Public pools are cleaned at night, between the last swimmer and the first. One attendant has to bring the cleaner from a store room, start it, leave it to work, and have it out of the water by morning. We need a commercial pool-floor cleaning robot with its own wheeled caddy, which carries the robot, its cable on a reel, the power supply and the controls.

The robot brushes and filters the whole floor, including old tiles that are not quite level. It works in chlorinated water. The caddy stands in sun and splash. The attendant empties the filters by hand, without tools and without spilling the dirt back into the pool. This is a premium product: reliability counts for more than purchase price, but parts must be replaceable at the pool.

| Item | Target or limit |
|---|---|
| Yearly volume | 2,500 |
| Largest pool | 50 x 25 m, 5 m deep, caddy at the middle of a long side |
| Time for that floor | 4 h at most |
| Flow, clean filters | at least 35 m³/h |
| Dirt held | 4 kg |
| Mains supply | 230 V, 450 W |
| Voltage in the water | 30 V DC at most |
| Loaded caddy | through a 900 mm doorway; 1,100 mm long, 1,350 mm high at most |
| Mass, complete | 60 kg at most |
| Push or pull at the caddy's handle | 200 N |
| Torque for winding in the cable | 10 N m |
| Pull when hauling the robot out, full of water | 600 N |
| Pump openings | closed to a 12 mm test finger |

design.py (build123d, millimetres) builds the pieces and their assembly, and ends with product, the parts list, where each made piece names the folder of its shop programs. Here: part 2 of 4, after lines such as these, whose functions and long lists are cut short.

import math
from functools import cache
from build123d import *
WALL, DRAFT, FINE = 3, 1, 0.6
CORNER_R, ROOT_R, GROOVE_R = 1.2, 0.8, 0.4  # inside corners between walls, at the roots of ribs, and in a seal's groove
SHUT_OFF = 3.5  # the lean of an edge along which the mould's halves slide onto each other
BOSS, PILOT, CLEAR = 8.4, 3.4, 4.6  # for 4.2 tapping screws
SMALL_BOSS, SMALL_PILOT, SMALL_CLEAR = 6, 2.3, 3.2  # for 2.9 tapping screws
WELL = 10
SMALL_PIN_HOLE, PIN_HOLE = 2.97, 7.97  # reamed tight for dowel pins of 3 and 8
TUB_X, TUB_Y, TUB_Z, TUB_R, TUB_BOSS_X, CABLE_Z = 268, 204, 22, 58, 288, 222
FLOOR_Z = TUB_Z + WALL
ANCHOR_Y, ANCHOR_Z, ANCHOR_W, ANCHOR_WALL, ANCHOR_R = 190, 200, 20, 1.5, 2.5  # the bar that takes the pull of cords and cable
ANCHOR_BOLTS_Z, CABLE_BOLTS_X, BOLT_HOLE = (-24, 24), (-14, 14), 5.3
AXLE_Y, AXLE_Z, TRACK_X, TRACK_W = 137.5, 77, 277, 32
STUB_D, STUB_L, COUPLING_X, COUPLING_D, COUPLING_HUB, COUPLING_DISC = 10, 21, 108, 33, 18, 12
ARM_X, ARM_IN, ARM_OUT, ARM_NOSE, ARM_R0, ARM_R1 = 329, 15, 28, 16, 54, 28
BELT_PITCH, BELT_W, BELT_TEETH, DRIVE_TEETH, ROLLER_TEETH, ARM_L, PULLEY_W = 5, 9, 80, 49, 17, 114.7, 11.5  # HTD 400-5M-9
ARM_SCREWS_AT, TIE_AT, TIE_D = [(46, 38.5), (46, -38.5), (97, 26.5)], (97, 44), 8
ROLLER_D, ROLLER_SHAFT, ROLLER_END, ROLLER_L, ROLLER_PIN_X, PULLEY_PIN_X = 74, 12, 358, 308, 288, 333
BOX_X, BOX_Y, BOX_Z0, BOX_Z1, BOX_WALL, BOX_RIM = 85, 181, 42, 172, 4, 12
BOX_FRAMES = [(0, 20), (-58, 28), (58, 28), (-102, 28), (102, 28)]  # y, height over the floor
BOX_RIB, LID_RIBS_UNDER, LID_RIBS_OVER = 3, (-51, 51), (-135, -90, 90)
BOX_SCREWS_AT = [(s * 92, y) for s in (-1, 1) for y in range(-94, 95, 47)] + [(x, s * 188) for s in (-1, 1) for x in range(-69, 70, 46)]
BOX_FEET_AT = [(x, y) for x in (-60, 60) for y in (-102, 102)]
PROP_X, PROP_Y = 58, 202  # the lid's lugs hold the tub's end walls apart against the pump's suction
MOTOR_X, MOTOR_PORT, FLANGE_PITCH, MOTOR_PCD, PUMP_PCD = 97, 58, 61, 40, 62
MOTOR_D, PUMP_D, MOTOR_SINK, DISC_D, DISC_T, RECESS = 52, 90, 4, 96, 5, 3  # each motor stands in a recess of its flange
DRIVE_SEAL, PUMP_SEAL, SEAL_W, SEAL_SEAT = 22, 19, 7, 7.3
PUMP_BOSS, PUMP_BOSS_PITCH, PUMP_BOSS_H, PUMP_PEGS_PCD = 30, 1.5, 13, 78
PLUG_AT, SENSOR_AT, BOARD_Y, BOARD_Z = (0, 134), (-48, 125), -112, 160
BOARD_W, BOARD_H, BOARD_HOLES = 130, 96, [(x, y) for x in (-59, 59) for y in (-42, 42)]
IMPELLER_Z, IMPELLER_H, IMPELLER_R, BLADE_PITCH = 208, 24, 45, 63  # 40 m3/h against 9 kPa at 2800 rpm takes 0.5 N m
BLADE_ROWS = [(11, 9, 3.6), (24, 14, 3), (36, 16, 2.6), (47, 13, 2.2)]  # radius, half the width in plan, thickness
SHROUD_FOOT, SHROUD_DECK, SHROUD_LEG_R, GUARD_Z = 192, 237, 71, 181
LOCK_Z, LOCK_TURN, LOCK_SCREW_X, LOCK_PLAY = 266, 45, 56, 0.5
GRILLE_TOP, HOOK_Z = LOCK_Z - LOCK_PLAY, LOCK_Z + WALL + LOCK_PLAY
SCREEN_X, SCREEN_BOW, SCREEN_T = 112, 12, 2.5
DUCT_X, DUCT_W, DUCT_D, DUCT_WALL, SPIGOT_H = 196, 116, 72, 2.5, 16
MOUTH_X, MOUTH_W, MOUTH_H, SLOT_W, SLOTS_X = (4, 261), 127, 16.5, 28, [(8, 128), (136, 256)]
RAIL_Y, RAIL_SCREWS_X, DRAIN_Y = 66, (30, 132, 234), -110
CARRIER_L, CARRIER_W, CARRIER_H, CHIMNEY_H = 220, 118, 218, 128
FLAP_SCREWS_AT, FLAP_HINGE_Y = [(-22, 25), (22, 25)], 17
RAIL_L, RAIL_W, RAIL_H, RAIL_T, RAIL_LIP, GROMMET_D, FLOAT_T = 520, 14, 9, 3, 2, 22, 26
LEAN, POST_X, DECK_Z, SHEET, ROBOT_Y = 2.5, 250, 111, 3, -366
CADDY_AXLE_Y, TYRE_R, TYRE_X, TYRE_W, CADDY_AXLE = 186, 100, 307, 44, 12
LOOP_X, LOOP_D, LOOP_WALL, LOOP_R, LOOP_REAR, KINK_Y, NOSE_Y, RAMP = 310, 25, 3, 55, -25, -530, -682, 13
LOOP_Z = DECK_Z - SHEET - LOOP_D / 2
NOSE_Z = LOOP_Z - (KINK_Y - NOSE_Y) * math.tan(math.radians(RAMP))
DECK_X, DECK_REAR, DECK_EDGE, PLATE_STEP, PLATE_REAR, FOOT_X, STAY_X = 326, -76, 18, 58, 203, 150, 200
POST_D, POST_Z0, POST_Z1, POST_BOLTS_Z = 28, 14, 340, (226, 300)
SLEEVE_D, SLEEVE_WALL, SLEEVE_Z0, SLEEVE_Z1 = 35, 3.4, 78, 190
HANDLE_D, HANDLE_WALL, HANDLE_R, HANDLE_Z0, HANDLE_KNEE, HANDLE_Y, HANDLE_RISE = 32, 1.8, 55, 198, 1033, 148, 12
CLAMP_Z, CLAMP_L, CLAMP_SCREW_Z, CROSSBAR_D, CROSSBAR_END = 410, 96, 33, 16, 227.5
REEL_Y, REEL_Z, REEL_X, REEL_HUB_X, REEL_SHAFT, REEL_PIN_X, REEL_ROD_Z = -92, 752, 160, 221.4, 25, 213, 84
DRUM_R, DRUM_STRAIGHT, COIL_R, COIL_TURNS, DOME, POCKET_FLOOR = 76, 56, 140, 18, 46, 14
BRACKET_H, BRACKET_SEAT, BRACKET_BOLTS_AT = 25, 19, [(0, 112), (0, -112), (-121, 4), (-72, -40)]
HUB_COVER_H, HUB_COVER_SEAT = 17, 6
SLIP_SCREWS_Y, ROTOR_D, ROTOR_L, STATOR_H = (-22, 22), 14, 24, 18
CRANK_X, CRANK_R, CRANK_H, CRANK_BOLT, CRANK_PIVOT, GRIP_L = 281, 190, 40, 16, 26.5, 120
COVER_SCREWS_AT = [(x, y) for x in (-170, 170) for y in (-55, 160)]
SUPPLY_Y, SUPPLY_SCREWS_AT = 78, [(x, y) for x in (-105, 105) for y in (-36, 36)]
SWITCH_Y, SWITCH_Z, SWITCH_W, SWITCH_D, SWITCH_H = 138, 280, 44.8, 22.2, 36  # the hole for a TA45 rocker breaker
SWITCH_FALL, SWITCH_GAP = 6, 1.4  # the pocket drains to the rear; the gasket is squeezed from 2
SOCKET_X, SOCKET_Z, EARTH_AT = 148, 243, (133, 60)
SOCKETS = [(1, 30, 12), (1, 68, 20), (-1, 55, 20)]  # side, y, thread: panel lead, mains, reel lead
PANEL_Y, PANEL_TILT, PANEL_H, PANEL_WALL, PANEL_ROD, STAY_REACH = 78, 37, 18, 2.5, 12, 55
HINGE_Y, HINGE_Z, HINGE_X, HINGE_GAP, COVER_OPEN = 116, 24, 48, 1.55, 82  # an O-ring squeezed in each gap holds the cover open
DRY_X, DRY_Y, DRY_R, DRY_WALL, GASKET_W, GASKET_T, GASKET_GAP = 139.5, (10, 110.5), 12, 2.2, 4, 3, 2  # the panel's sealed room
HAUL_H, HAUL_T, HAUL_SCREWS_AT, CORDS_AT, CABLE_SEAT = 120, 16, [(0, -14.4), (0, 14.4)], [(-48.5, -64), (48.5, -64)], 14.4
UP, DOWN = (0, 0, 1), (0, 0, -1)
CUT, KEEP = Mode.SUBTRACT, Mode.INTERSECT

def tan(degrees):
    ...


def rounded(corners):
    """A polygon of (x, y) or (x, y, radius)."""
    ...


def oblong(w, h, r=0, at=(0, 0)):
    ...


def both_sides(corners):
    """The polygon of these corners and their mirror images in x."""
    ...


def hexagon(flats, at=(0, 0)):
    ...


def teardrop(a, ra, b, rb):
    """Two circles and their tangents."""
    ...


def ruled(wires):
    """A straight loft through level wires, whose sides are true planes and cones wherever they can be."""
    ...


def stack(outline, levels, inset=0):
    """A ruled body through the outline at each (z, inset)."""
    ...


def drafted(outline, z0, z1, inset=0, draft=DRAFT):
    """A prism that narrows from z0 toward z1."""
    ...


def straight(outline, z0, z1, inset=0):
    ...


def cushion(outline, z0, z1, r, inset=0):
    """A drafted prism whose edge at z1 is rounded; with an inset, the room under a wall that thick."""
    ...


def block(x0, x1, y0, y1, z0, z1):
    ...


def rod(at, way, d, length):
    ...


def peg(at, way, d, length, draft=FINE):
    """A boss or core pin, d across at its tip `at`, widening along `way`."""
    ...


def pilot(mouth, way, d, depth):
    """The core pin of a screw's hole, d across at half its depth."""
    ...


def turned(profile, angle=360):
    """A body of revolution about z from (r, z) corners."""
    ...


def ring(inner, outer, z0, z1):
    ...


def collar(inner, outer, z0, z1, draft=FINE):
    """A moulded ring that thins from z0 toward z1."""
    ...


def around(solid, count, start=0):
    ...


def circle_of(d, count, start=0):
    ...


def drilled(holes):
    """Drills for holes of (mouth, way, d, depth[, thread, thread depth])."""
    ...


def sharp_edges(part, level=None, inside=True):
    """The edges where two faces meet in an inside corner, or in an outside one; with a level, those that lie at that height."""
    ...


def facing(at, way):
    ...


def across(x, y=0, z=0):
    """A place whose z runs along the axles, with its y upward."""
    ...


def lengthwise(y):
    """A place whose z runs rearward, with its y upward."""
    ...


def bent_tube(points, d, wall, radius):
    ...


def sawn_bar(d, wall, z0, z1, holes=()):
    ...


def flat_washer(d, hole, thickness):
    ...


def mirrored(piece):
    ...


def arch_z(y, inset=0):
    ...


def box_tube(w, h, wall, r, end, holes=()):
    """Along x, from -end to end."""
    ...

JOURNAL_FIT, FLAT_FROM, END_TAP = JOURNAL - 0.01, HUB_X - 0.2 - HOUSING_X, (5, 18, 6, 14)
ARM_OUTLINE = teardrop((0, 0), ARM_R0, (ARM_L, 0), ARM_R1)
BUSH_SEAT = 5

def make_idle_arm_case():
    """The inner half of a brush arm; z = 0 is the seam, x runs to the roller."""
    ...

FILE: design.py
@cache
def make_idle_arm_cover():
    """The outer half: deep over the wheel's hub, low under the side brush."""
    @cache
    def body(inset):
        levels = [(-inset, 0), (ARM_NOSE - 3 - inset * 0.4, 0.3), (ARM_OUT - 8 - inset * 0.4, 0.5), (ARM_OUT - 2 - inset * 0.7, 3), (ARM_OUT - inset, 8)]
        side = rounded([(-60, -10), (150, -10), (150, ARM_NOSE), (86, ARM_NOSE), (58, ARM_OUT + 1), (-60, ARM_OUT + 1)])
        return stack(ARM_OUTLINE, levels, inset) & (Rot(90, 0, 0) * straight(side, -70, 70, inset))
    with BuildPart() as cover:
        add(body(0))
        add(body(WALL), mode=CUT)
        add([peg((u, v, 0), UP, 10, ARM_OUT) & body(1.5) for u, v in ARM_SCREWS_AT])
        add([peg((u, v, WALL), UP, 6.4, ARM_OUT) for u, v in ARM_SCREWS_AT] + [rod((u, v, 0), UP, SMALL_CLEAR, WALL) for u, v in ARM_SCREWS_AT], mode=CUT)
        add(rod((ARM_L, 0, 0), UP, ROLLER_SHAFT + 1, ARM_OUT), mode=CUT)
    return cover.part


def make_drive_arm_case():
    return mirrored(make_idle_arm_case())


def make_drive_arm_cover():
    return mirrored(make_idle_arm_cover())


BUSH_R, BARB_Z = 7.98, BUSH_SEAT + 0.1


def barb_windows():
    return around(drafted(oblong(5, 4.4, at=(9.5, 0)), BARB_Z, -WALL, draft=-SHUT_OFF).cut(rod((0, 0, -WALL), UP, 2 * BUSH_R, 12)), 2)


def make_roller_bush():
    """Water-lubricated and slit; two barbs clip it into the arm case."""
    barb = turned([(7, BARB_Z), (BUSH_R + 0.4, BARB_Z), (BUSH_R + 0.4, BARB_Z + 0.5), (7.5, 9.5), (7, 9.5)]) & block(0, 12, -2, 2, 0, 12)
    with BuildPart() as bush:
        add(turned([(6.1, -WALL), (11, -WALL), (11, 0), (BUSH_R, 0), (BUSH_R, BUSH_SEAT), (7.6, 12), (6.25, 12)]))
        add(around(barb, 2))
        add(barb_windows() + [drafted(oblong(2.6, 8, at=(0, 8.5)), -WALL, 12, draft=-FINE)], mode=CUT)
    return bush.part


ROLLER_HOLES = [((0, 0, s * ROLLER_END), (0, 0, -s), 4.2, 16, 5, 12) for s in (-1, 1)]
ROLLER_HOLES += [((6, 0, z), (-1, 0, 0), SMALL_PIN_HOLE, 14) for z in (-ROLLER_PIN_X, ROLLER_PIN_X, PULLEY_PIN_X)]
TIE_END = ARM_X - ARM_IN
TIE_HOLES = [((0, 0, s * TIE_END), (0, 0, -s), 3.3, 14, 4, 10) for s in (-1, 1)]


def make_roller_shaft():
    return sawn_bar(ROLLER_SHAFT, 0, -ROLLER_END, ROLLER_END, ROLLER_HOLES)


def make_tie_rod():
    return sawn_bar(TIE_D, 0, -TIE_END, TIE_END, TIE_HOLES)


# Motor unit, pump and filters

BOX_OUTLINE = oblong(2 * BOX_X, 2 * BOX_Y, 12)
FLANGE_SCREWS_AT = [(x * FLANGE_PITCH / 2, y * FLANGE_PITCH / 2) for x in (-1, 1) for y in (-1, 1)]
MOTOR_PLACES = [Rot(0, 0, turn) * across(MOTOR_X, -AXLE_Y, AXLE_Z) for turn in (0, 180)]
SHROUD_LEGS_AT = circle_of(2 * SHROUD_LEG_R, 4, 45)


def motor_port():
    return peg((0, 0, BOX_X - BOX_WALL - 2 - MOTOR_X), UP, MOTOR_PORT - 0.3, 20)


def box_frame(y, height):
    """A rib that runs across the floor and up both walls."""
    floor, top = BOX_Z0 + BOX_WALL, BOX_Z1 - 6
    window = both_sides([(BOX_X - BOX_WALL - 17, floor + height, 14), (BOX_X - BOX_WALL - 12, top + 1)])
    return drafted(oblong(2 * BOX_X - 5, BOX_RIB + 0.7, at=(0, y)), floor, top, draft=0.55).cut(lengthwise(y - 5) * straight(window, 0, 10))


def box_room():
    """The box's inside between its ribs, with a lead-in for the lid's lip."""
    floor, mouth = BOX_Z0 + BOX_WALL, BOX_Z1 - LEAD_IN
    with BuildPart() as room:
        add(stack(BOX_OUTLINE, [(floor, 1.3), (mouth, 0), (BOX_Z1, -LEAD_IN)], BOX_WALL))
        fillet(room.faces().sort_by(Axis.Z)[0].edges(), BOX_WALL / 2)
        add([box_frame(y, height) for y, height in BOX_FRAMES], mode=CUT)
        add([drafted(oblong(BOX_RIB + 0.7, 14, at=(x, s * (BOX_Y - 9.5))), floor, BOX_Z1 - 6, draft=0.55) for x in (-27, 27) for s in (-1, 1)], mode=CUT)
        fillet([edge for edge in sharp_edges(room.part, inside=False) if (edge @ 0.5).Z < BOX_Z1 - 7], ROOT_R)
    return room.part


def make_motor_box():
    """The dry box for three motors and the board, with a port for each gearmotor; it is ribbed for 5 m of water."""
    reach, groove = MOTOR_X - BOX_X + 2, BOX_Z1 - 2.3
    with BuildPart() as box:
        add(drafted(BOX_OUTLINE, BOX_Z1, BOX_Z0, draft=FINE))
        fillet(box.faces().sort_by(Axis.Z)[0].edges(), 1.5 * BOX_WALL)
        add([drafted(BOX_OUTLINE, BOX_Z1, BOX_Z1 - 4.5, -BOX_RIM), stack(BOX_OUTLINE, [(BOX_Z1 - 4, -3.5), (BOX_Z1 - 9, 0.5)])])
        add([peg((x, y, BOX_Z1 - 15), UP, BOSS, 12) for x, y in BOX_SCREWS_AT] + [peg((x, y, FLOOR_Z), UP, BOSS + 1, BOX_Z0 - FLOOR_Z + 1) for x, y in BOX_FEET_AT])
        for place in MOTOR_PLACES:
            add([place * peg((0, 0, 0), DOWN, MOTOR_PORT + 10, reach)] + [place * peg((u, v, 0), DOWN, BOSS - 0.4, reach) for u, v in FLANGE_SCREWS_AT])
            add([place * motor_port(), place * rod((0, 0, 0), DOWN, MOTOR_PORT + 6.2, 2 * PORT_RING_Z)], mode=CUT)
            add([place * pilot((u, v, 0), DOWN, PILOT, 13) for u, v in FLANGE_SCREWS_AT], mode=CUT)
        add(box_room(), mode=CUT)
        add(straight(BOX_OUTLINE, groove, BOX_Z1, -1.5).cut(straight(BOX_OUTLINE, groove, BOX_Z1, 2.5)), mode=CUT)  # groove for 3 mm cord
        fillet(sharp_edges(box.part, groove), GROOVE_R)
        add([pilot((x, y, BOX_Z1), DOWN, PILOT, 13.5) for x, y in BOX_SCREWS_AT] + [pilot((x, y, FLOOR_Z), UP, PILOT, BOX_Z0 - FLOOR_Z) for x, y in BOX_FEET_AT], mode=CUT)
    return box.part


PORT_RING_Z, PUMP_PEGS_AT = 0.95, circle_of(PUMP_PEGS_PCD, 2, 45)


def make_box_lid():
    """It carries the pump's flange, the board, the plug and the sensor; its lip props the box's walls. z = 0 is its underside."""
    t, foot, board = BOX_WALL, SHROUD_FOOT - BOX_Z1, BOARD_Z - BOX_Z1
    posts = [(x, BOARD_Y + y) for x, y in BOARD_HOLES]

    def rib(y, z, height):
        end = BOX_X - (BOX_WALL + 1.2 if height < 0 else 2)
        side = both_sides([(end, z), (end - 0.3, z + math.copysign(4.5, height)), (end - 24, z + height)])
        return drafted(oblong(2 * BOX_X, BOX_RIB + 0.3, at=(0, y)), z, z + height, draft=FINE) & (lengthwise(y - 5) * straight(side, 0, 10))
    with BuildPart() as lid:
        add(drafted(BOX_OUTLINE, 0, t, -BOX_RIM))
        for x in (-PROP_X, PROP_X):
            add(around(Pos(x, 0) * drafted(both_sides([(16, BOX_Y + BOX_RIM - 2), (6, PROP_Y, 2)]), 0, t), 2))
        add(drafted(BOX_OUTLINE, t, t + 8, 1).cut(drafted(BOX_OUTLINE, t + 8, t, 3.4)))
        add(stack(BOX_OUTLINE, [(0, 0), (-4, 0.1), (-5, 0.8)], BOX_WALL + 0.2).cut(drafted(BOX_OUTLINE, -5, 0, BOX_WALL + 2.7)))
        add([rib(y, 0, -28) for y in LID_RIBS_UNDER] + [rib(y, t, 24) for y in LID_RIBS_OVER])
        add([peg((x, y, foot), DOWN, BOSS, foot - t) for x, y in SHROUD_LEGS_AT] + [peg((x, y, board), UP, SMALL_BOSS, -board) for x, y in posts])
        fillet(sharp_edges(lid.part, t), CORNER_R)
        fillet(sharp_edges(lid.part, 0), ROOT_R)
        add([peg((x, y, -3.5), UP, 3.9, 3.5) for x, y in PUMP_PEGS_AT])
        add([pilot((x, y, foot), DOWN, PILOT, foot - t) for x, y in SHROUD_LEGS_AT] + [pilot((x, y, board), UP, SMALL_PILOT, -board + 1) for x, y in posts], mode=CUT)
        holes = [(0, 0, PUMP_BOSS + 0.3), (*PLUG_AT, 20.3), (*SENSOR_AT, 12.3)] + [(x, y, CLEAR) for x, y in BOX_SCREWS_AT]
        add([peg((x, y, 0), UP, d, t) for x, y, d in holes] + [ring(33, 38.4, 0, 1.5)], mode=CUT)  # groove for the pump flange's O-ring
    return lid.part


SHAFT_HOLE, LEAD_IN = 12, 0.7
SPIGOT_D, MOTOR_RECESS, PUMP_RECESS = MOTOR_PORT - 0.4, MOTOR_D + 0.1, PUMP_D + 0.1
MOTOR_FLANGE_HOLES = [((x, y, DISC_T), DOWN, 4.5, DISC_T + 1) for x, y in FLANGE_SCREWS_AT] + [((x, y, DISC_T), DOWN, 4.2, DISC_T + MOTOR_SINK + 1) for x, y in circle_of(MOTOR_PCD, 4, 45)]
PUMP_FLANGE_HOLES = [((x, y, 0), DOWN, 4.1, DISC_T + 1) for x, y in PUMP_PEGS_AT]
PUMP_SCREW_HOLES, COUNTERSINK = [((x, y, 0), DOWN, BOLT_HOLE, DISC_T + 1) for x, y in circle_of(PUMP_PCD, 4)], 11.6


def seal_bore(seal, top, back, recess):
    """The bore of a flange from its wet face to the motor's recess: lead-in, H8 seat, shoulder."""
    return [(seal / 2 + LEAD_IN, top), (seal / 2, top - LEAD_IN), (seal / 2, top - SEAL_SEAT), (SHAFT_HOLE / 2, top - SEAL_SEAT), (SHAFT_HOLE / 2, back),
            (recess / 2, back), (recess / 2, 0.5 + back - RECESS), (recess / 2 + 0.5, back - RECESS)]


def make_motor_flange():
    """It centres a gearmotor in its port, holds the shaft seal, and gives the motor's heat to the water."""
    end, r = -MOTOR_SINK - RECESS, DISC_D / 2
    outside = [(SPIGOT_D / 2 - 0.5, end), (SPIGOT_D / 2, end + 0.5), (SPIGOT_D / 2, 0), (r, 0), (r, DISC_T - 0.5), (r - 0.5, DISC_T)]
    with BuildPart() as flange:
        add(turned(seal_bore(DRIVE_SEAL, DISC_T, -MOTOR_SINK, MOTOR_RECESS) + outside))
        add(drilled(MOTOR_FLANGE_HOLES), mode=CUT)
    return flange.part


def make_pump_flange():
    """Under the box's lid it carries the pump motor; its threaded boss holds the seal and leads the heat into the pump's stream."""
    end, r, boss = -DISC_T - RECESS, DISC_D / 2, PUMP_BOSS / 2
    outside = [(r - 0.5, end), (r, end + 0.5), (r, 0), (boss, 0), (boss, PUMP_BOSS_H - 1), (boss - 1, PUMP_BOSS_H)]
    with BuildPart() as flange:
        add(turned(seal_bore(PUMP_SEAL, PUMP_BOSS_H, -DISC_T, PUMP_RECESS) + outside))
        add(drilled(PUMP_FLANGE_HOLES + PUMP_SCREW_HOLES), mode=CUT)
        add([Pos(*at) * turned([(0, 0), (COUNTERSINK / 2, 0), (0, -COUNTERSINK / 2)]) for at, *_ in PUMP_SCREW_HOLES], mode=CUT)
    return flange.part


def blade(below=0.0, margin=0.0):
    """One twisted blade of lens section. Its low edge leads when it turns anticlockwise from above, so it lifts the water.
    With `below`, all that lies under its middle, within leaning sides."""
    def section(r, half, thick):
        def at(y, z):
            return Vector(r, y, IMPELLER_H / 2 - y * BLADE_PITCH / (2 * math.pi * r) + z)
        if below:
            ends = [at(y, 0) for y in (-half - margin, half + margin)]
            return Wire.make_polygon(ends + [Vector(p.X, p.Y + math.copysign(p.Z + below, p.Y) * tan(SHUT_OFF), -below) for p in reversed(ends)])
        upper, lower = ([at(-half, s * 0.4), at(0, s * thick / 2), at(half, s * 0.4)] for s in (1, -1))
        return Wire([Edge.make_three_point_arc(*upper), Edge.make_line(upper[2], lower[2]), Edge.make_three_point_arc(*lower[::-1]), Edge.make_line(lower[0], upper[0])])
    tip = 2 * (IMPELLER_R + margin)
    within = peg((0, 0, IMPELLER_H), DOWN, tip, IMPELLER_H + below, SHUT_OFF) if below else rod((0, 0, -60), UP, tip, 120)
    return Solid.make_loft([section(*row) for row in BLADE_ROWS], ruled=True) & within


def under_blade():
    return blade(below=40, margin=0.5)


def make_impeller():
    """Three blades on a hollow hub, keyed by the motor shaft's flat."""
    with BuildPart() as impeller:
        add(turned([(0, 0), (15, 0), (14.7, IMPELLER_H - 2), (12, IMPELLER_H + WALL), (0, IMPELLER_H + WALL)]))
        add(around(blade(), 3) + around(peg((0, 0, 0), UP, 30.2, IMPELLER_H, 0.8) & under_blade(), 3))  # under a blade the hub's draft runs the other way
        add(collar(13, 24, 0, IMPELLER_H - 1, DRAFT), mode=CUT)
        add(peg((0, 0, IMPELLER_H), DOWN, 8.05, IMPELLER_H).cut(stack(oblong(12, 4, at=(0, 5.05)), [(IMPELLER_H, 0), (0, 0.25)])), mode=CUT)
        add(rod((0, 0, IMPELLER_H), UP, 4.3, WALL), mode=CUT)
    return impeller.part


def hook_windows():
    return around(drafted(oblong(36, 17, at=(6, 81.5)), HOOK_Z, SHROUD_DECK - 5, draft=-SHUT_OFF), 2)


def make_pump_shroud():
    """The impeller's tube on four legs, inside a collar with the hooks of the lid's bayonet."""
    deck, top, bore = SHROUD_DECK, HOOK_Z + WALL, IMPELLER_R + 0.8
    shut_stop = ruled([oblong(6.4, 9.4, at=(-14.4, 78.2))(deck), oblong(3.6, 8.6, at=(-13.3, 78.2))(top)])
    open_stop = drafted(oblong(3.6, 10, at=(13.6, 78.5)), deck, top, draft=FINE)
    with BuildPart() as shroud:
        add(turned([(bore + 1.6, 200), (bore + 2.9, 200), (bore + 3.3, deck - WALL), (85, deck - WALL), (84.5, top), (82.4, top), (82, deck), (61.2, deck), (61, deck + 9), (58.2, deck + 9),
                    (58, deck), (bore + 0.1, deck), (bore, deck - WALL), (bore + 0.35, 203)]))
        fillet(sharp_edges(shroud.part, deck), CORNER_R)
        add(around(block(-15, 23, 74, 84, HOOK_Z, top) & rod((0, 0, 0), UP, 168, 300), 2))
        add(around(shut_stop, 2) + around(open_stop, 2, -LOCK_TURN))
        add([peg((x, y, SHROUD_FOOT), UP, WELL + 4.6, deck - SHROUD_FOOT - 1) for x, y in SHROUD_LEGS_AT])
        add(around(drafted(oblong(7.4, 3.6, at=(62.3, 0)), deck - 2, GUARD_Z, draft=FINE), 28, 45))  # fins keep fingers out of the inlet
        add(around(drafted(oblong(14, 2.2, at=(bore + 8.5, 0)), deck - 2, 201, draft=FINE), 28, 45))
        add([peg((x, 0, deck - 13), UP, BOSS, 11) for x in (-SHROUD_LEG_R, SHROUD_LEG_R)])
        on_tube = [edge for edge in sharp_edges(shroud.part) if math.hypot((edge @ 0.5).X, (edge @ 0.5).Y) < bore + 4 and abs((edge % 0.5).Z) > 0.9]
        fillet(on_tube + list(sharp_edges(shroud.part, deck - WALL)), ROOT_R)
        add(hook_windows() + [pilot((x, 0, deck), DOWN, PILOT, 11.5) for x in (-SHROUD_LEG_R, SHROUD_LEG_R)], mode=CUT)
        add([peg((x, y, SHROUD_FOOT + WALL), UP, WELL, deck - SHROUD_FOOT - WALL) for x, y in SHROUD_LEGS_AT] + [rod((x, y, SHROUD_FOOT), UP, CLEAR, WALL) for x, y in SHROUD_LEGS_AT], mode=CUT)
    return shroud.part


def make_outlet_grille():
    """Spokes and rings that keep fingers from the impeller; its wall leads the jet up to the lid."""
    h = GRILLE_TOP - SHROUD_DECK
    with BuildPart() as grille:
        add(turned([(61.5, 1), (62.5, 0), (64, 0), (63.5, h), (61, h)]))
        add(around(straight(oblong(14, 13, 3, (70, 0)), 0, WALL), 2))
        add([collar(d - (3.2 if d == 14 else 2.2), d + 2.2, h - 4, h, 3) for d in (14, 38, 60, 82, 104)])  # the first leaves 10.8 over the hub
        add(around(drafted(oblong(55, 2.2, at=(34.8, 0)), h - 4, h, draft=3), 12, 15))
        add([rod((x, 0, 0), UP, CLEAR, WALL) for x in (-SHROUD_LEG_R, SHROUD_LEG_R)], mode=CUT)
    return grille.part


def screen_sheet(z):
    """All that lies behind the screen's bow, moved out by z."""
    r = (TUB_Y ** 2 + SCREEN_BOW ** 2) / (2 * SCREEN_BOW)
    return rod((0, -100, SCREEN_BOW - r), (0, 1, 0), 2 * (r + z), 450) & block(-260, 260, -100, 350, -60, 60)


def make_screen():
    """A bowed, slotted wall that keeps the bag off the pump."""
    edge = TUB_Y - WALL - 0.5
    top = [(y, arch_z(y, 2 * WALL + 0.1)) for y in (edge, 180, 140, 95, 50, 0)]
    outline = rounded([(-edge, FLOOR_Z, TUB_R - 2), (edge, FLOOR_Z, TUB_R - 2)] + top + [(-y, z) for y, z in reversed(top[:-1])])
    slots = [(y, z) for y in range(-168, 169, 28) for z in range(36, 262, 12)
             if z < arch_z(abs(y) + 11, 18) and (80 < abs(y) < 130 or z > 60) and (abs(y) < 160 or z < 184) and not (abs(y + AXLE_Y) < 32 and z < AXLE_Z + 24)]
    with BuildPart() as screen:
        add(screen_sheet(SCREEN_T / 2))
        add(screen_sheet(-SCREEN_T / 2), mode=CUT)
        add(straight(outline, -10, 20), mode=KEEP)
        with BuildSketch(Plane.XY.offset(-10)):
            with Locations(*slots):
                Rectangle(22, 7)
            with Locations((-AXLE_Y, AXLE_Z / 2)):
                SlotCenterToCenter(AXLE_Z, COUPLING_D + 4, rotation=90)  # over the coupling
            with Locations((0, FLOOR_Z)):
                Rectangle(MOUTH_W + 1.5, 2 * MOUTH_H + 1)  # over the duct
            with Locations(*[(s * (ANCHOR_Y + ANCHOR_W / 2), ANCHOR_Z + ANCHOR_W) for s in (-1, 1)]):
                Rectangle(2 * ANCHOR_W + 2, 3 * ANCHOR_W + 1)  # under the hauling bar
        extrude(amount=30, mode=CUT)
    return screen.part


DUCT_OUTLINE = oblong(DUCT_W, DUCT_D, 27)


DUCT_SCREWS_AT = [(x - DUCT_X, y) for y in (-RAIL_Y, RAIL_Y) for x in RAIL_SCREWS_X]


def make_intake_duct():
    """A low, wide mouth over one half of the floor's slots, with an oval spigot for the bag's carrier."""
    mouth = oblong(MOUTH_X[1] - MOUTH_X[0], MOUTH_W, 8, (sum(MOUTH_X) / 2 - DUCT_X, 0))
    spigot, roof = oblong(DUCT_D, DUCT_W, 27), MOUTH_H - DUCT_WALL
    with BuildPart() as duct:
        add([drafted(mouth, 0, MOUTH_H), drafted(spigot, MOUTH_H, MOUTH_H + SPIGOT_H, DUCT_WALL + 0.2)])
        add([peg((x, y, roof), DOWN, BOSS, roof) for x, y in DUCT_SCREWS_AT])
        add([drafted(mouth, 0, roof, DUCT_WALL), drafted(spigot, roof, MOUTH_H + SPIGOT_H, 2 * DUCT_WALL)], mode=CUT)
        fillet(sharp_edges(duct.part, roof), CORNER_R)
        fillet(sharp_edges(duct.part, MOUTH_H), ROOT_R)
        add([pilot((x, y, 0), UP, PILOT, 12) for x, y in DUCT_SCREWS_AT], mode=CUT)
    return duct.part


CARRIER_OUTLINE = oblong(CARRIER_L, CARRIER_W, 20)
CARRIER_WINDOW = both_sides([(CARRIER_L / 2 - 38, 26, 16), (CARRIER_L / 2 - 26, CARRIER_H + 1)])


def carrier_body(inset=0):
    return drafted(CARRIER_OUTLINE, inset, CARRIER_H, inset, -FINE)


def make_bag_carrier():
    """It lifts out with bag, chimney and flap, so the dirt stays in. Its ends keep the bag off the drive shafts, and the lid keeps it on the duct."""
    with BuildPart() as carrier:
        add([carrier_body(), straight(oblong(CARRIER_L + 29, 70, 6), CARRIER_H - DUCT_WALL, CARRIER_H)])
        add([carrier_body(DUCT_WALL), lengthwise(-CARRIER_W) * straight(CARRIER_WINDOW, 0, 2 * CARRIER_W)], mode=CUT)
        add(drafted(DUCT_OUTLINE, 0, CHIMNEY_H, draft=FINE))
        add([drafted(DUCT_OUTLINE, 0, CHIMNEY_H - WALL, DUCT_WALL, FINE), drafted(DUCT_OUTLINE, 0, 1, DUCT_WALL - LEAD_IN, 45)], mode=CUT)
        add([peg((x, y, CHIMNEY_H - 11), UP, SMALL_BOSS, 9) for x, y in FLAP_SCREWS_AT])
        add(straight(oblong(102, 50, 21, (0, -5)), CHIMNEY_H - WALL, CHIMNEY_H), mode=CUT)
        add([straight(oblong(8, 70, 3, (s * x, 0)), 0, DUCT_WALL) for s in (-1, 1) for x in (72, 92)], mode=CUT)
        add([pilot((x, y, CHIMNEY_H), DOWN, SMALL_PILOT, 9.8) for x, y in FLAP_SCREWS_AT], mode=CUT)
    return carrier.part


FLAP_W, FLAP_D, FLAP_R, FLAP_T, STRIP_W, STRIP_D, STRIP_T = 110, 68, 25, 2, 60, 10, 2


def make_intake_flap():
    """The non-return flap of intakes and drains: the flow lifts it."""
    with BuildPart() as flap:
        with BuildSketch():
            RectangleRounded(FLAP_W, FLAP_D, FLAP_R)
            with Locations(*FLAP_SCREWS_AT):
                Circle(SMALL_CLEAR / 2, mode=CUT)
        extrude(amount=FLAP_T)
    return flap.part


def make_flap_strip():
    with BuildPart() as strip:
        with BuildSketch():
            RectangleRounded(STRIP_W, STRIP_D, 2)
            with Locations(*[(x, 0) for x, _ in FLAP_SCREWS_AT]):
                Circle(SMALL_CLEAR / 2, mode=CUT)
        extrude(amount=STRIP_T)
    return strip.part


RAIL_HOLES = [((s * x, 0, RAIL_T), DOWN, CLEAR, RAIL_T + 1) for s in (-1, 1) for x in RAIL_SCREWS_X]
RAIL_SECTION = [(RAIL_W / 2, 0), (RAIL_W / 2, RAIL_T), (RAIL_LIP - RAIL_W / 2, RAIL_T), (RAIL_LIP - RAIL_W / 2, RAIL_H), (-RAIL_W / 2, RAIL_H), (-RAIL_W / 2, 0)]


def make_flow_rail():
    """A soft lip on each side of the intake slots: it leads the water along the pool's bottom and gives way to a crest."""
    with BuildPart() as rail:
        with BuildSketch(Plane.YZ):
            Polygon(*RAIL_SECTION, align=None)
        extrude(amount=RAIL_L / 2, both=True)
        add(drilled(RAIL_HOLES), mode=CUT)
    return rail.part


def bare_board(w, h, holes):
    with BuildPart() as board:
        with BuildSketch():
            Rectangle(w, h)
            with Locations(*holes):
                Circle(1.6, mode=CUT)
        extrude(amount=1.6)
    return board.part


def make_control_board():
    return bare_board(BOARD_W, BOARD_H, BOARD_HOLES)


# The caddy's frame

def mirror_path(points):
    return points + [(-x, y, z) for x, y, z in reversed(points)]


LOOP_PATH = mirror_path([(LOOP_X, LOOP_REAR, LOOP_Z), (LOOP_X, KINK_Y, LOOP_Z), (LOOP_X, NOSE_Y, NOSE_Z)])

HANDLE_PATH = mirror_path([(POST_X, 0, HANDLE_Z0), (POST_X, 0, HANDLE_KNEE), (POST_X, HANDLE_Y, HANDLE_KNEE + HANDLE_Y * tan(HANDLE_RISE))])
STAY_D, STAY_R = 10, 22
STAY_LEAN = math.atan2(PANEL_H + STAY_D / 2, STAY_REACH)
STAY_PATH = mirror_path([(192, PANEL_ROD / 2, 0), (192, math.hypot(STAY_REACH, PANEL_H + STAY_D / 2), 0)])
HANDLE_BOLTS_Z = [CLAMP_Z - CLAMP_SCREW_Z, CLAMP_Z + CLAMP_SCREW_Z] + [REEL_Z + z for y, z in BRACKET_BOLTS_AT if y == 0]
HANDLE_HOLES = [((s * POST_X + HANDLE_D / 2, 0, z), (-1, 0, 0), BOLT_HOLE, 33) for s in (-1, 1) for z in HANDLE_BOLTS_Z]
HANDLE_HOLES += [((s * POST_X, HANDLE_D / 2, z), (0, -1, 0), BOLT_HOLE, 33) for s in (-1, 1) for z in POST_BOLTS_Z]
POST_HOLES = [((0, POST_D / 2, z - POST_Z0), (0, -1, 0), BOLT_HOLE, 29) for z in POST_BOLTS_Z]
BEAM_W, BEAM_H, BEAM_WALL, BEAM_R, BEAM_END, POST_WALL, CROSSBAR_WALL = 50, 25, 2, 3, LOOP_X + LOOP_D / 2 + 1, 4, 1.5
BEAM_HOLES = [((s * POST_X, 0, BEAM_H / 2), DOWN, SLEEVE_D + 0.25, BEAM_H + 1) for s in (-1, 1)]
AXLE_TUBE, AXLE_TUBE_WALL, AXLE_TUBE_END = 16, 1.8, TYRE_X - TYRE_W / 2 - 0.5
AXLE_END = TYRE_X + TYRE_W / 2 - 5.5
AXLE_HOLES = [((0, 0, s * AXLE_END), (0, 0, -s), *END_TAP) for s in (-1, 1)]
AXLE_STAY, AXLE_STAY_L = 25, CADDY_AXLE_Y - AXLE_TUBE / 2 - BEAM_W / 2
PANEL_ROD_END = POST_X - HANDLE_D / 2


def make_base_loop():
    return bent_tube(LOOP_PATH, LOOP_D, LOOP_WALL, LOOP_R)


def make_handle():
    with BuildPart() as handle:
        add(bent_tube(HANDLE_PATH, HANDLE_D, HANDLE_WALL, HANDLE_R))
        add(drilled(HANDLE_HOLES), mode=CUT)
    return handle.part


def make_post():
    return sawn_bar(POST_D, POST_WALL, 0, POST_Z1 - POST_Z0, POST_HOLES)


def make_post_sleeve():
    """It takes the handle's leverage into beam and plate; the post is welded only to its lower end, where nothing bends it."""
    return sawn_bar(SLEEVE_D, SLEEVE_WALL, 0, SLEEVE_Z1 - SLEEVE_Z0)


def make_cross_beam():
    """The frame's backbone: the loop is welded to its front, the axle stays to its rear, and the sleeves through it."""
    return box_tube(BEAM_W, BEAM_H, BEAM_WALL, BEAM_R, BEAM_END, BEAM_HOLES)


def make_axle_stay():
    with BuildPart() as stay:
        with BuildSketch():
            RectangleRounded(AXLE_STAY, AXLE_STAY, BEAM_R)
            RectangleRounded(AXLE_STAY - 2 * BEAM_WALL, AXLE_STAY - 2 * BEAM_WALL, BEAM_R - BEAM_WALL, mode=CUT)
        extrude(amount=AXLE_STAY_L)
    return stay.part


def make_axle_tube():
    return sawn_bar(AXLE_TUBE, AXLE_TUBE_WALL, -AXLE_TUBE_END, AXLE_TUBE_END)


def make_caddy_axle():
    return sawn_bar(CADDY_AXLE, 0, -AXLE_END, AXLE_END, AXLE_HOLES)


def make_panel_rod():
    return sawn_bar(PANEL_ROD, 0, -PANEL_ROD_END, PANEL_ROD_END)


def make_panel_stay():
    return bent_tube(STAY_PATH, STAY_D, 0, STAY_R)


def make_crossbar():
    return sawn_bar(CROSSBAR_D, CROSSBAR_WALL, -CROSSBAR_END, CROSSBAR_END)


DECK_BEND_R = LOOP_R + LOOP_D / 2
DECK_FLAT = DECK_REAR - KINK_Y - LOOP_R * tan(RAMP / 2)
RAMP_L = (KINK_Y - NOSE_Y) / math.cos(math.radians(RAMP)) - LOOP_R * tan(RAMP / 2)
NOTCH_W, NOTCH_L, NOTCH_R = 80, 48, 30
DECK_WEB = DECK_X - 2 * SHEET  # where the edges begin to turn down
EDGE_RUNS = [(SHEET, DECK_FLAT), (NOTCH_L - RAMP_L, -SHEET)]  # along the flat and along the ramp
ON_RAMP = Pos(0, 0, -DECK_BEND_R) * Rot(RAMP, 0, 0) * Pos(0, 0, DECK_BEND_R)


def deck_edges(y0, y1):
    """Both turned-down edges; the inside radius is one thickness."""
    bend = Solid.revolve(Face(Wire.make_polygon([(DECK_WEB, y, z) for y, z in ((y0, 0), (y1, 0), (y1, SHEET), (y0, SHEET))])), 90, Axis((DECK_WEB, 0, -SHEET), (0, 1, 0)))
    edge = bend.fuse(block(DECK_X - SHEET, DECK_X, y0, y1, SHEET - DECK_EDGE, -SHEET))
    return [edge, edge.mirror(Plane.YZ)]


def make_deck():
    """The plate that the robot stands on, bent down into a ramp; its cut edges are broken. y = 0 is where the bend begins, z = 0 the underside."""
    nose = both_sides([(DECK_X - NOTCH_W, -RAMP_L), (DECK_X - NOTCH_W, NOTCH_L - RAMP_L, NOTCH_R), (DECK_WEB, NOTCH_L - RAMP_L), (DECK_WEB, 0)])
    with BuildPart() as deck:
        add(block(-DECK_WEB, DECK_WEB, 0, DECK_FLAT, 0, SHEET))
        add(Solid.revolve(Face(Wire.make_polygon([(-DECK_WEB, 0, 0), (DECK_WEB, 0, 0), (DECK_WEB, 0, SHEET), (-DECK_WEB, 0, SHEET)])), RAMP, Axis((0, 0, -DECK_BEND_R), (1, 0, 0))))
        add(ON_RAMP * straight(nose, 0, SHEET))
        add(deck_edges(*EDGE_RUNS[0]) + [ON_RAMP * edge for edge in deck_edges(*EDGE_RUNS[1])])
    return deck.part


PLATE_CORNERS = [(DECK_X, DECK_REAR), (DECK_X, PLATE_STEP, 6), (272, PLATE_STEP, 6), (272, PLATE_REAR, 6)]
PLATE_HOLES = [(s * POST_X, 0, SLEEVE_D + 0.4) for s in (-1, 1)] + [(x, y, CLEAR) for x, y in COVER_SCREWS_AT] + [(x, SUPPLY_Y + y, 4.5) for x, y in SUPPLY_SCREWS_AT] + [(*EARTH_AT, 4.5)]


def make_base_plate():
    with BuildPart() as plate:
        add(straight(both_sides(PLATE_CORNERS), 0, SHEET))
        add([rod((x, y, 0), UP, d, SHEET) for x, y, d in PLATE_HOLES], mode=CUT)
    return plate.part


FOOT_DROP = TYRE_R + (NOSE_Y - CADDY_AXLE_Y) * math.sin(math.radians(LEAN)) + (NOSE_Z - TYRE_R) * math.cos(math.radians(LEAN))


def make_foot():
    """A rubber clip on the loop's nose."""
    with BuildPart() as foot:
        with BuildSketch():
            Circle(17)
            with Locations((0, -FOOT_DROP / 2)):
                RectangleRounded(24, FOOT_DROP, 3)
            Circle(LOOP_D / 2 - 0.2, mode=CUT)
            Polygon((-3, 2), (-6, 20), (20, 20), (20, 9), align=None, mode=CUT)
        extrude(amount=20, both=True)
    return foot.part


# Base cover with mudguards and the supply's hood

GUARD_R, GUARD_X0, GUARD_X1, GUARD_REAR, LEDGE_Z, PLINTH_Z = 132, 264, 342, 230, 138, 191
SWITCH_SEAT = Pos(0, SWITCH_Y, SWITCH_Z) * Rot(-SWITCH_FALL, 0, 0)


@cache
def hood(inset):
    plan = both_sides([(143, 0, 14), (143, 126, 14), (72, 166, 12)])
    crowns = [(-10, 335), (50, 333), (115, 310), (180, 262)]
    roof = []
    for y, z in crowns:
        z -= inset * (1.05 + max(y - 50, 0) / 500)
        p = [(-160, y, z - 32), (0, y, z), (160, y, z - 32), (160, y, 90), (-160, y, 90)]
        roof.append(Wire([Edge.make_three_point_arc(*p[:3]), Edge.make_line(p[2], p[3]), Edge.make_line(p[3], p[4]), Edge.make_line(p[4], p[0])]))
    body = drafted(plan, DECK_Z - inset, 350, inset) & Solid.make_loft(roof)
    body = body.solids()[0]
    body = body.fillet(9 - inset, max(body.faces(), key=lambda f: f.center().Z).edges())
    return body.cut(SWITCH_SEAT * drafted(oblong(70, 90, 6, (0, 26)), -inset, 60, -inset, -14))


APRON_Z, NECK_Z = 127, 179


@cache
def base_body(inset):
    low = DECK_Z - inset
    cone = turned([(0, low), (68 - inset, low), (66 - inset, 136), (41 - inset, 176 - inset / 2), (34 - inset, NECK_Z - inset),
                   (33.4 - inset, 195 - inset / 2), (30.5 - inset / 2, HANDLE_Z0 - inset), (0, HANDLE_Z0 - inset)])
    r, w = GUARD_R - inset, GUARD_X1 - GUARD_X0
    guard = turned([(0, inset), (r - 22, inset + 2), (r - 7, inset + 8), (r, inset + 22), (r, w - 8 - inset), (r - 5, w - 2 - inset), (0, w - inset)])
    guard = (across(GUARD_X0, CADDY_AXLE_Y, TYRE_R) * guard) & block(0, 400, 0, 400, low, 300)
    parts = [cushion(oblong(664, 144, 30), low, LEDGE_Z, 9, inset), cushion(oblong(540, 150, 8, (0, 125)), low, APRON_Z, 6, inset),
             stack(oblong(470, 128, 30, (0, 22)), [(low, 0), (168 - inset / 2, 5), (184 - inset * 0.8, 14), (PLINTH_Z - inset, 29)], inset),
             cushion(both_sides([(164, 30), (164, 140, 14), (68, 164, 12)]), low, PLINTH_Z - 2, 7, inset),
             cushion(oblong(2 * SOCKET_X + 2 * (SOCKET_Z - DECK_Z) * tan(DRAFT), 88, 8, (0, 54)), low, 278, 7, inset), hood(inset)]
    parts += [Pos(s * POST_X, 0) * cone for s in (-1, 1)] + [guard, guard.mirror(Plane.YZ)]
    return parts[0].fuse(*parts[1:])


def wheel_arches():
    """What is open beside and behind each wheel; the guard's rear edges lean."""
    def behind(y, z):
        """All that lies behind an edge that passes y at the height z."""
        return drafted(rounded([(GUARD_X0 - 20, y - z * tan(SHUT_OFF)), (460, y - z * tan(SHUT_OFF)), (460, 400), (GUARD_X0 - 20, 400)]), 0, 240, draft=SHUT_OFF)
    arch_r = GUARD_R - 12
    room = rod((300, CADDY_AXLE_Y, TYRE_R), (1, 0, 0), 2 * arch_r, 100)
    rear = rod((GUARD_X0 - 30, CADDY_AXLE_Y, TYRE_R), (1, 0, 0), 2 * arch_r, 100) & behind(PLATE_REAR, DECK_Z)
    side = room.fuse(rear, behind(GUARD_REAR, TYRE_R + arch_r))
    return [side, side.mirror(Plane.YZ)]


SOCKET_PLACES = [facing((s * SOCKET_X, y, SOCKET_Z), (s, 0, tan(DRAFT))) for s, y, _ in SOCKETS]
BASE_HOLES = [((s * SOCKET_X, y, SOCKET_Z), (-s, 0, -tan(DRAFT)), d + 0.5, 5) for s, y, d in SOCKETS]


@cache
def base_cover_moulding():
    with BuildPart() as cover:
        add(base_body(0))
        fillet(sharp_edges(cover.part, LEDGE_Z).filter_by_position(Axis.Y, -100, 20), CORNER_R)
        for level in (APRON_Z, NECK_Z, PLINTH_Z):
            fillet(sharp_edges(cover.part, level), CORNER_R)
        add([drafted(oblong(7, 24, at=(x, 16)), 300, 350, draft=3) & hood(-1.2) for x in range(-120, 121, 15)])
        add(base_body(WALL), mode=CUT)
        add(wheel_arches(), mode=CUT)
        add([peg((x, y, DECK_Z), UP, BOSS, 14.5 if y > 0 else 25.5) for x, y in COVER_SCREWS_AT])
        add([pilot((x, y, DECK_Z), UP, PILOT, 13 if y > 0 else 24) for x, y in COVER_SCREWS_AT], mode=CUT)
        add([rod((s * POST_X, 0, HANDLE_Z0 - 5), UP, POST_D + 1, 6) for s in (-1, 1)] + [straight(oblong(SWITCH_W, SWITCH_D + 0.3, at=(0, SWITCH_Y - 0.16)), SWITCH_Z - 6, SWITCH_Z + 3)], mode=CUT)
    return cover.part


def make_base_cover():
    with BuildPart() as cover:
        add(base_cover_moulding())
        add(drilled(BASE_HOLES), mode=CUT)
    return cover.part


CLAMP_FACE = 23 - (CLAMP_SCREW_Z - 5) / 48
CLAMP_HOLES = [((CLAMP_FACE, 0, z), (-1, 0, 0), 5.3, 46) for z in (-CLAMP_SCREW_Z, CLAMP_SCREW_Z)]


def crossbar_socket():
    return peg((-16, 0, 0), (-1, 0, 0), CROSSBAR_D, 50).cut(rod((0, 0, -20), UP, 2 * (POST_X - CROSSBAR_END) - 0.6, 40))


def clip_gap():
    return lengthwise(0) * drafted(oblong(30, 9), 19.95, 72, draft=-DRAFT)


@cache
def bar_clamp_moulding():
    h = CLAMP_L / 2
    fork = both_sides([(10, 20), (12, 66, 3), (4, 66), (4, 42, 3)])
    with BuildPart() as clamp:
        add([drafted(fork, 0, z) for z in (-8, 8)])
        add(clip_gap(), mode=CUT)
        add(turned([(20, -h), (22, -h), (23, 0), (22, h), (20, h), (19.4, 0)]))
        add([rib for z in (-h + 2, h - 2) for rib in around(drafted(oblong(4.6, 2.6, at=(18.4, 0)), 0, z, draft=FINE), 8, 22.5)])
        add(peg((-64, 0, 0), (1, 0, 0), 21.5, 48, 0.8).cut(rod((0, 0, -h), UP, 42, CLAMP_L)))
        add(crossbar_socket(), mode=CUT)
    return clamp.part


def make_bar_clamp():
    """A ribbed sleeve with the crossbar's socket and a forked clip for the leads."""
    with BuildPart() as clamp:
        add(bar_clamp_moulding())
        add(drilled(CLAMP_HOLES), mode=CUT)
    return clamp.part


# The reel

def tube_seat():
    return rod((0, -200, 0), (0, 1, 0), HANDLE_D + 0.16, 400)


BRACKET_WEB = [(4, 32), (REEL_Y - 42, 32, 22), (REEL_Y - 42, -26, 30), (4, -122)]
SLEEVE_BOLTS_AT, NOSE_BOLTS_AT = BRACKET_BOLTS_AT[:2], BRACKET_BOLTS_AT[2:]


def head_pocket(x, y):
    return peg((x, y, BRACKET_SEAT), UP, 10.5, 10, DRAFT)


def nut_pocket(x, y, seat=BRACKET_SEAT):
    return drafted(hexagon(8.2, (x, y)), seat, 30, draft=-DRAFT)


def bracket_half(pocket, screws=()):
    """Half a reel bracket, split on the upright's axis. `pocket` gives the recess for a sleeve bolt's head or nut, `screws` the bosses for the slip ring."""
    @cache
    def body(inset):
        sleeve = Rot(-90, 0, 0) * turned([(0, -150), (23.5 - inset, -150), (27 - inset, -40), (27 - inset, 40), (23.5 - inset, 150), (0, 150)])
        return sleeve.fuse(cushion(rounded(BRACKET_WEB), -inset, BRACKET_H, 7, inset)) & drafted(oblong(400, 292), -inset, 40, inset)
    with BuildPart() as half:
        add(body(0))
        add(body(WALL), mode=CUT)
        inside = [drafted(oblong(52, 2.4, at=(0, y)), 30, 0, draft=FINE) for y in (-75, 0, 75)] + [drafted(oblong(54, 2.4, at=(-50, 0)), 30, 0, draft=FINE)]
        inside += [peg((REEL_Y, 0, 0), UP, REEL_SHAFT + 7, 30)] + [peg((x, y, BRACKET_SEAT - 3.5), UP, 16, 14) for x, y in BRACKET_BOLTS_AT]
        inside += [peg((x, y, 0), UP, 10, 20) for x, y in NOSE_BOLTS_AT] + [peg((REEL_Y, y, 12), UP, SMALL_BOSS, 13) for y in screws]
        add([piece & body(1.5) & block(-200, 100, -200, 200, 0, 40) for piece in inside])
        add([tube_seat(), peg((REEL_Y, 0, BRACKET_H), DOWN, REEL_SHAFT + 0.2, BRACKET_H)] + [pilot((REEL_Y, y, BRACKET_H), DOWN, SMALL_PILOT, 11.5) for y in screws], mode=CUT)
        add([pocket(x, y) for x, y in SLEEVE_BOLTS_AT] + [head_pocket(x, y) for x, y in NOSE_BOLTS_AT], mode=CUT)
        add([peg((x, y, BRACKET_SEAT), DOWN, BOLT_HOLE, BRACKET_SEAT) for x, y in BRACKET_BOLTS_AT], mode=CUT)
    return half.part


def make_bolt_bracket():
    return bracket_half(head_pocket)


def make_nut_bracket():
    return mirrored(bracket_half(nut_pocket, SLIP_SCREWS_Y))


HUB_COVER_REAR = REEL_Y + 46


def hub_cover_body(inset=0):
    return cushion(rounded(BRACKET_WEB), -inset, HUB_COVER_H, 4, inset) & drafted(oblong(200, 300, at=(HUB_COVER_REAR - 100, 0)), -inset, HUB_COVER_H, draft=SHUT_OFF)


@cache
def make_left_hub_cover():
    """It goes on over the reel's hub from the front and carries the bracket's nose on to the flange."""
    with BuildPart() as cover:
        add(hub_cover_body())
        add(cushion(rounded(BRACKET_WEB), -1, HUB_COVER_H, 4, 2.5), mode=CUT)
        add([peg((x, y, 0), UP, 13, HUB_COVER_H - 1) & hub_cover_body(1) for x, y in NOSE_BOLTS_AT])
        add(straight(oblong(100, 36, 17.5, (REEL_Y + 32, 0)), HUB_COVER_H - 4, HUB_COVER_H), mode=CUT)
        add([nut_pocket(x, y, HUB_COVER_SEAT) for x, y in NOSE_BOLTS_AT] + [peg((x, y, HUB_COVER_SEAT), DOWN, BOLT_HOLE, HUB_COVER_SEAT) for x, y in NOSE_BOLTS_AT], mode=CUT)
    return cover.part


def make_right_hub_cover():
    return mirrored(make_left_hub_cover())


DRUM_OUTLINE = teardrop((0, -DRUM_STRAIGHT / 2), DRUM_R, (0, DRUM_STRAIGHT / 2), DRUM_R)
REEL_HUB = REEL_HUB_X - REEL_X


def make_reel_flange():
    """A domed, two-lobed flange with four pockets, ribbed on the cable's side. z = 0 is that side."""
    outline = both_sides([(50, -217, 26), (151, -50, 120), (151, 50, 120), (50, 217, 26)])
    end_pocket = rounded([(0, 44, 16), (54, 136, 22), (-54, 136, 22)])
    side_pocket = rounded([(56, 0, 70), (96, -92, 16), (132, 0, 90), (96, 92, 16)])

    @cache
    def body(inset):
        def section(y):
            top = [Vector(x, y, DOME - x * x / 640 - y * y / 1400 - inset * (1 + x * x / 200000 + y * y / 1000000)) for x in (-160, 0, 160)]
            low = [Vector(x, y, -60) for x in (160, -160)]
            return Wire([Edge.make_spline(top), Edge.make_line(top[2], low[0]), Edge.make_line(*low), Edge.make_line(low[1], top[0])])
        return Solid.make_loft([section(y) for y in (-230, -115, 0, 115, 230)]) & drafted(outline, -7 * (inset > 0), 60, inset)

    def pockets(grow):
        levels = lambda floor_in: [(POCKET_FLOOR - grow, floor_in), (DOME + 2, -2)]
        return around(stack(end_pocket, levels(11), -grow), 2) + around(stack(side_pocket, levels(12), -grow), 2)
    with BuildPart() as flange:
        add(body(0))
        add(body(WALL), mode=CUT)
        ribs = [drafted(oblong(160, 3, at=(145, 0)), 50, 0, draft=FINE).rotate(Axis.Z, t) for t in (0, 55, 90, 125, 180, 235, 270, 305)]
        spigot = drafted(DRUM_OUTLINE, 50, -6, 2.7, FINE).fuse(*ribs).cut(drafted(DRUM_OUTLINE, -6, 50, 5.4, FINE))
        add(spigot.fuse(*pockets(WALL)) & body(1.5))
        add(Rot(0, 0, 40) * turned([(0, 12), (16, 12), (16.5, DOME - 2), (16.2, REEL_HUB), (0, REEL_HUB)]))
        add(pockets(0), mode=CUT)
        add([peg((0, 0, DOME - 8), way, REEL_SHAFT + 0.15, 40) for way in (UP, DOWN)] + [drafted(oblong(40, 8.35), REEL_HUB, REEL_PIN_X - 4 - REEL_X, draft=FINE)], mode=CUT)
        add([peg((0, y, POCKET_FLOOR), DOWN, 6.5, 16) for y in (-REEL_ROD_Z, REEL_ROD_Z)], mode=CUT)
    return flange.part


DRUM_HOLES = [((DRUM_R, 0, 110), (-1, 0, 0), 20, 10)]


@cache
def drum_half_moulding():
    with BuildPart() as drum:
        add(drafted(DRUM_OUTLINE, REEL_X, 0, draft=FINE))
        add(drafted(DRUM_OUTLINE, REEL_X, WALL, WALL, FINE), mode=CUT)
        add([rod((0, y, 0), UP, d, WALL) for y, d in ((0, REEL_SHAFT + 0.4), (-REEL_ROD_Z, 6.5), (REEL_ROD_Z, 6.5))], mode=CUT)
    return drum.part


def make_drum_half():
    """An oval cup; two of them, floor to floor, make the drum."""
    with BuildPart() as drum:
        add(drum_half_moulding())
        add(drilled(DRUM_HOLES), mode=CUT)
    return drum.part


REEL_SHAFT_Z, REEL_SHAFT_WALL = (-10, CRANK_X + CRANK_H - 6), 2
REEL_SHAFT_HOLES = [((REEL_SHAFT / 2, 0, REEL_PIN_X), (-1, 0, 0), PIN_HOLE, 27), ((REEL_SHAFT / 2, 0, CRANK_X + CRANK_BOLT), (-1, 0, 0), BOLT_HOLE, 26)]
REEL_STUB_Z, REEL_STUB_WALL = (REEL_X - 10, POST_X - 2), 3
REEL_STUB_HOLES = [((s * REEL_SHAFT / 2, 0, REEL_PIN_X), (-s, 0, 0), 3.3, 8, 4, 5) for s in (-1, 1)]


def make_reel_shaft():
    """A tube from the crank through the right flange into the drum's floors."""
    return sawn_bar(REEL_SHAFT, REEL_SHAFT_WALL, *REEL_SHAFT_Z, REEL_SHAFT_HOLES)


def make_reel_stub():
    """The left journal. The cable's cores hang out of that flange's hub, and it slides in over them; two screw heads turn it."""
    return sawn_bar(REEL_SHAFT, REEL_STUB_WALL, *REEL_STUB_Z, REEL_STUB_HOLES)


DRAG_D, DRAG_HOLE, DRAG_T = 44, 26, 5
ROTOR_BUSH_D, ROTOR_BUSH_HOLE, ROTOR_BUSH_T = REEL_SHAFT - 2 * REEL_STUB_WALL + 0.5, ROTOR_D - 0.4, 4


def make_drag_washer():
    """Closed-cell sponge, squeezed by 28% between hub and bracket: the reel doesn't run on, yet the robot can draw cable."""
    return flat_washer(DRAG_D, DRAG_HOLE, DRAG_T)


def make_rotor_bush():
    """Squeezed in the reel's stub, it turns the slip ring's rotor."""
    return flat_washer(ROTOR_BUSH_D, ROTOR_BUSH_HOLE, ROTOR_BUSH_T)


CRANK_FLAT, CRANK_TAPER = 16, 5  # the floor of the recesses for the hub's bolt; the arm thins toward the hub
CRANK_HOLES = [((CRANK_FLAT, 0, CRANK_BOLT), (-1, 0, 0), BOLT_HOLE, 34), ((25, -CRANK_R, CRANK_PIVOT), (-1, 0, 0), BOLT_HOLE, 52)]


@cache
def crank_moulding():
    arm = both_sides([(20.3, -4), (27.3, -110, 200), (23.8, -CRANK_R - 24, 16)])
    channel = oblong(27, GRIP_L + 16, 5, (0, GRIP_L / 2 - CRANK_R - 4.4))
    floor, tilt = CRANK_PIVOT - 13.05, Pos(0, -CRANK_R, CRANK_H - 2) * Rot(-CRANK_TAPER, 0, 0) * Pos(0, CRANK_R, 2 - CRANK_H)

    @cache
    def body(inset):
        hub = turned([(0, -inset), (26.3 - inset, -inset), (25.6 - inset, CRANK_H - inset / 2), (22 - inset / 2, CRANK_H + 3 - inset), (0, CRANK_H + 6 - inset)])
        recesses = [drafted(oblong(20, 13, at=(s * (CRANK_FLAT + 10), 0)), CRANK_BOLT - 7 - inset, CRANK_H + 8, -inset, -FINE) for s in (-1, 1)]
        return hub.fuse((tilt * cushion(arm, -20, CRANK_H - 2, 6, inset)) & block(-40, 40, -260, -12, -inset, 60)).cut(*recesses)
    with BuildPart() as crank:
        add(body(0))
        add(body(WALL), mode=CUT)
        ribs = [drafted(oblong(52, 2.4, at=(0, y - CRANK_R)), CRANK_H - 3, floor, draft=FINE) for y in (-4, 4)]  # they bear the pivot bolt's pull
        add([piece & body(1.5) for piece in ribs + [drafted(channel, CRANK_H, floor - WALL, -WALL)]] + [peg((0, 0, -5), UP, REEL_SHAFT + 5.6, CRANK_H + 7)])
        add([drafted(channel, CRANK_H + 1, floor), peg((0, 0, CRANK_H - 5), DOWN, REEL_SHAFT + 0.1, CRANK_H), turned([(0, CRANK_H - 6), (12.2, CRANK_H - 6), (12, CRANK_H + 1.4), (0, CRANK_H + 3.1)])], mode=CUT)
        fillet(sharp_edges(crank.part, floor), ROOT_R)
    return crank.part


def make_crank():
    """The arm, with a channel that its grip folds into."""
    with BuildPart() as crank:
        add(crank_moulding())
        add(drilled(CRANK_HOLES), mode=CUT)
    return crank.part


GRIP_HOLES = [((12, 0, 0), (-1, 0, 0), 5.1, 25)]


@cache
def crank_grip_moulding():
    with BuildPart() as grip:
        with BuildSketch(Plane.XZ):
            with BuildLine():
                RadiusArc((0, -11.9), (11.9, 0), -11.9)
                Polyline((11.9, 0), (13, GRIP_L - 1), (12.4, GRIP_L), (10, GRIP_L), (8.5, 0))
                RadiusArc((8.5, 0), (0, -8.5), 8.5)
                Line((0, -8.5), (0, -11.9))
            make_face()
        revolve(axis=Axis.Z)
    return grip.part


def make_crank_grip():
    with BuildPart() as grip:
        add(crank_grip_moulding())
        add(drilled(GRIP_HOLES), mode=CUT)
    return grip.part


def make_cable_float():
    """A foam egg; its waist grips the 15 mm cable."""
    with BuildPart() as egg:
        with BuildSketch(Plane.XZ):
            Ellipse(29, 50)
            Polygon((8.2, -50), (40, -50), (40, 50), (8.2, 50), (7.2, 0), align=None, mode=KEEP)
        revolve(axis=Axis.Z)
    return egg.part


def cable_seat():
    return rod((-100, 0, 0), (1, 0, 0), CABLE_SEAT, 200)


def make_hauling_grip():
    """A stirrup of channel section, clamped on the cable; two cords lead its pull to the robot's eyes."""
    outline = both_sides([(20, 20, 5), (20, -16), (56, -48, 16), (56, -HAUL_H, 12)])
    window = both_sides([(14, -42, 6), (41, -66, 8), (41, 20 - HAUL_H, 6)])
    with BuildPart() as grip:
        add(cushion(outline, 0, -HAUL_T, 4))
        add(cushion(outline, 1, -HAUL_T, 4, WALL).cut(drafted(window, 1, -HAUL_T, -WALL, -DRAFT)), mode=CUT)
        add([peg((x, y, 0), DOWN, SMALL_BOSS, HAUL_T - 2) for x, y in HAUL_SCREWS_AT])
        add([drafted(window, 0, -HAUL_T, draft=-DRAFT), cable_seat()], mode=CUT)
        add([pilot((x, y, 0), DOWN, SMALL_PILOT, HAUL_T - WALL) for x, y in HAUL_SCREWS_AT] + [rod((x, y, -HAUL_T), UP, CLEAR, WALL) for x, y in CORDS_AT], mode=CUT)
    return grip.part


def make_cable_saddle():
    """The other half of the grip's clamp."""
    outline = oblong(40, 40, 5)
    with BuildPart() as saddle:
        add(cushion(outline, 0, 12, 4))
        add(cushion(outline, -1, 12, 4, WALL), mode=CUT)
        add([peg((x, y, 0), UP, 9.4, 9.5) for x, y in HAUL_SCREWS_AT])
        add([peg((x, y, WALL), UP, 6, 12) for x, y in HAUL_SCREWS_AT] + [rod((x, y, 0), UP, SMALL_CLEAR, WALL) for x, y in HAUL_SCREWS_AT] + [cable_seat()], mode=CUT)
    return saddle.part


# The control panel: z is square to its face, x = y = 0 the middle of its rod

PANEL_OUTLINE = both_sides([(170, -22, 9), (170, 18, 9), (146, 18, 4), (146, 130, 35)])
REMOTE_OUTLINE = teardrop((0, 20), 29, (0, -26), 21)
PANEL_FRONT_HOLES = [((s * (HINGE_X + HINGE_GAP + 4), HINGE_Y, HINGE_Z), (-s, 0, 0), 2.95, 5) for s in (-1, 1)]
PANEL_BOARD_Z = 4


def panel_rod_seat():
    return rod((-200, 0, 0), (1, 0, 0), PANEL_ROD, 400)


DRY_OUTLINE = oblong(2 * DRY_X, DRY_Y[1] - DRY_Y[0], DRY_R, (0, sum(DRY_Y) / 2))


def panel_half(way):
    """A shell with two cradles for the rod and a wall round the dry room."""
    shell = cushion(PANEL_OUTLINE, 0, way * PANEL_H, 8).cut(cushion(PANEL_OUTLINE, -way, way * PANEL_H, 8, PANEL_WALL))
    rim, under, root = way * GASKET_GAP / 2, way * (PANEL_H - PANEL_WALL), way * (PANEL_H - 2)
    wall = drafted(DRY_OUTLINE, rim, root, -DRY_WALL / 2, -FINE).fuse(straight(DRY_OUTLINE, under, root, -DRY_WALL - 0.2))
    wall = wall.cut(drafted(DRY_OUTLINE, rim, under, DRY_WALL / 2, FINE)).solid()
    wall = wall.fillet(ROOT_R, sharp_edges(wall, under))
    return shell.fuse(wall, *[drafted(oblong(2, 24, at=(x, 0)), way * (PANEL_H - 1), 0, draft=FINE) for x in (-145, 145)])


def make_panel_gasket():
    """Self-adhesive closed-cell sponge, squeezed by a third."""
    with BuildPart() as gasket:
        add(straight(DRY_OUTLINE, 0, GASKET_T, -GASKET_W / 2))
        add(straight(DRY_OUTLINE, 0, GASKET_T, GASKET_W / 2), mode=CUT)
    return gasket.part
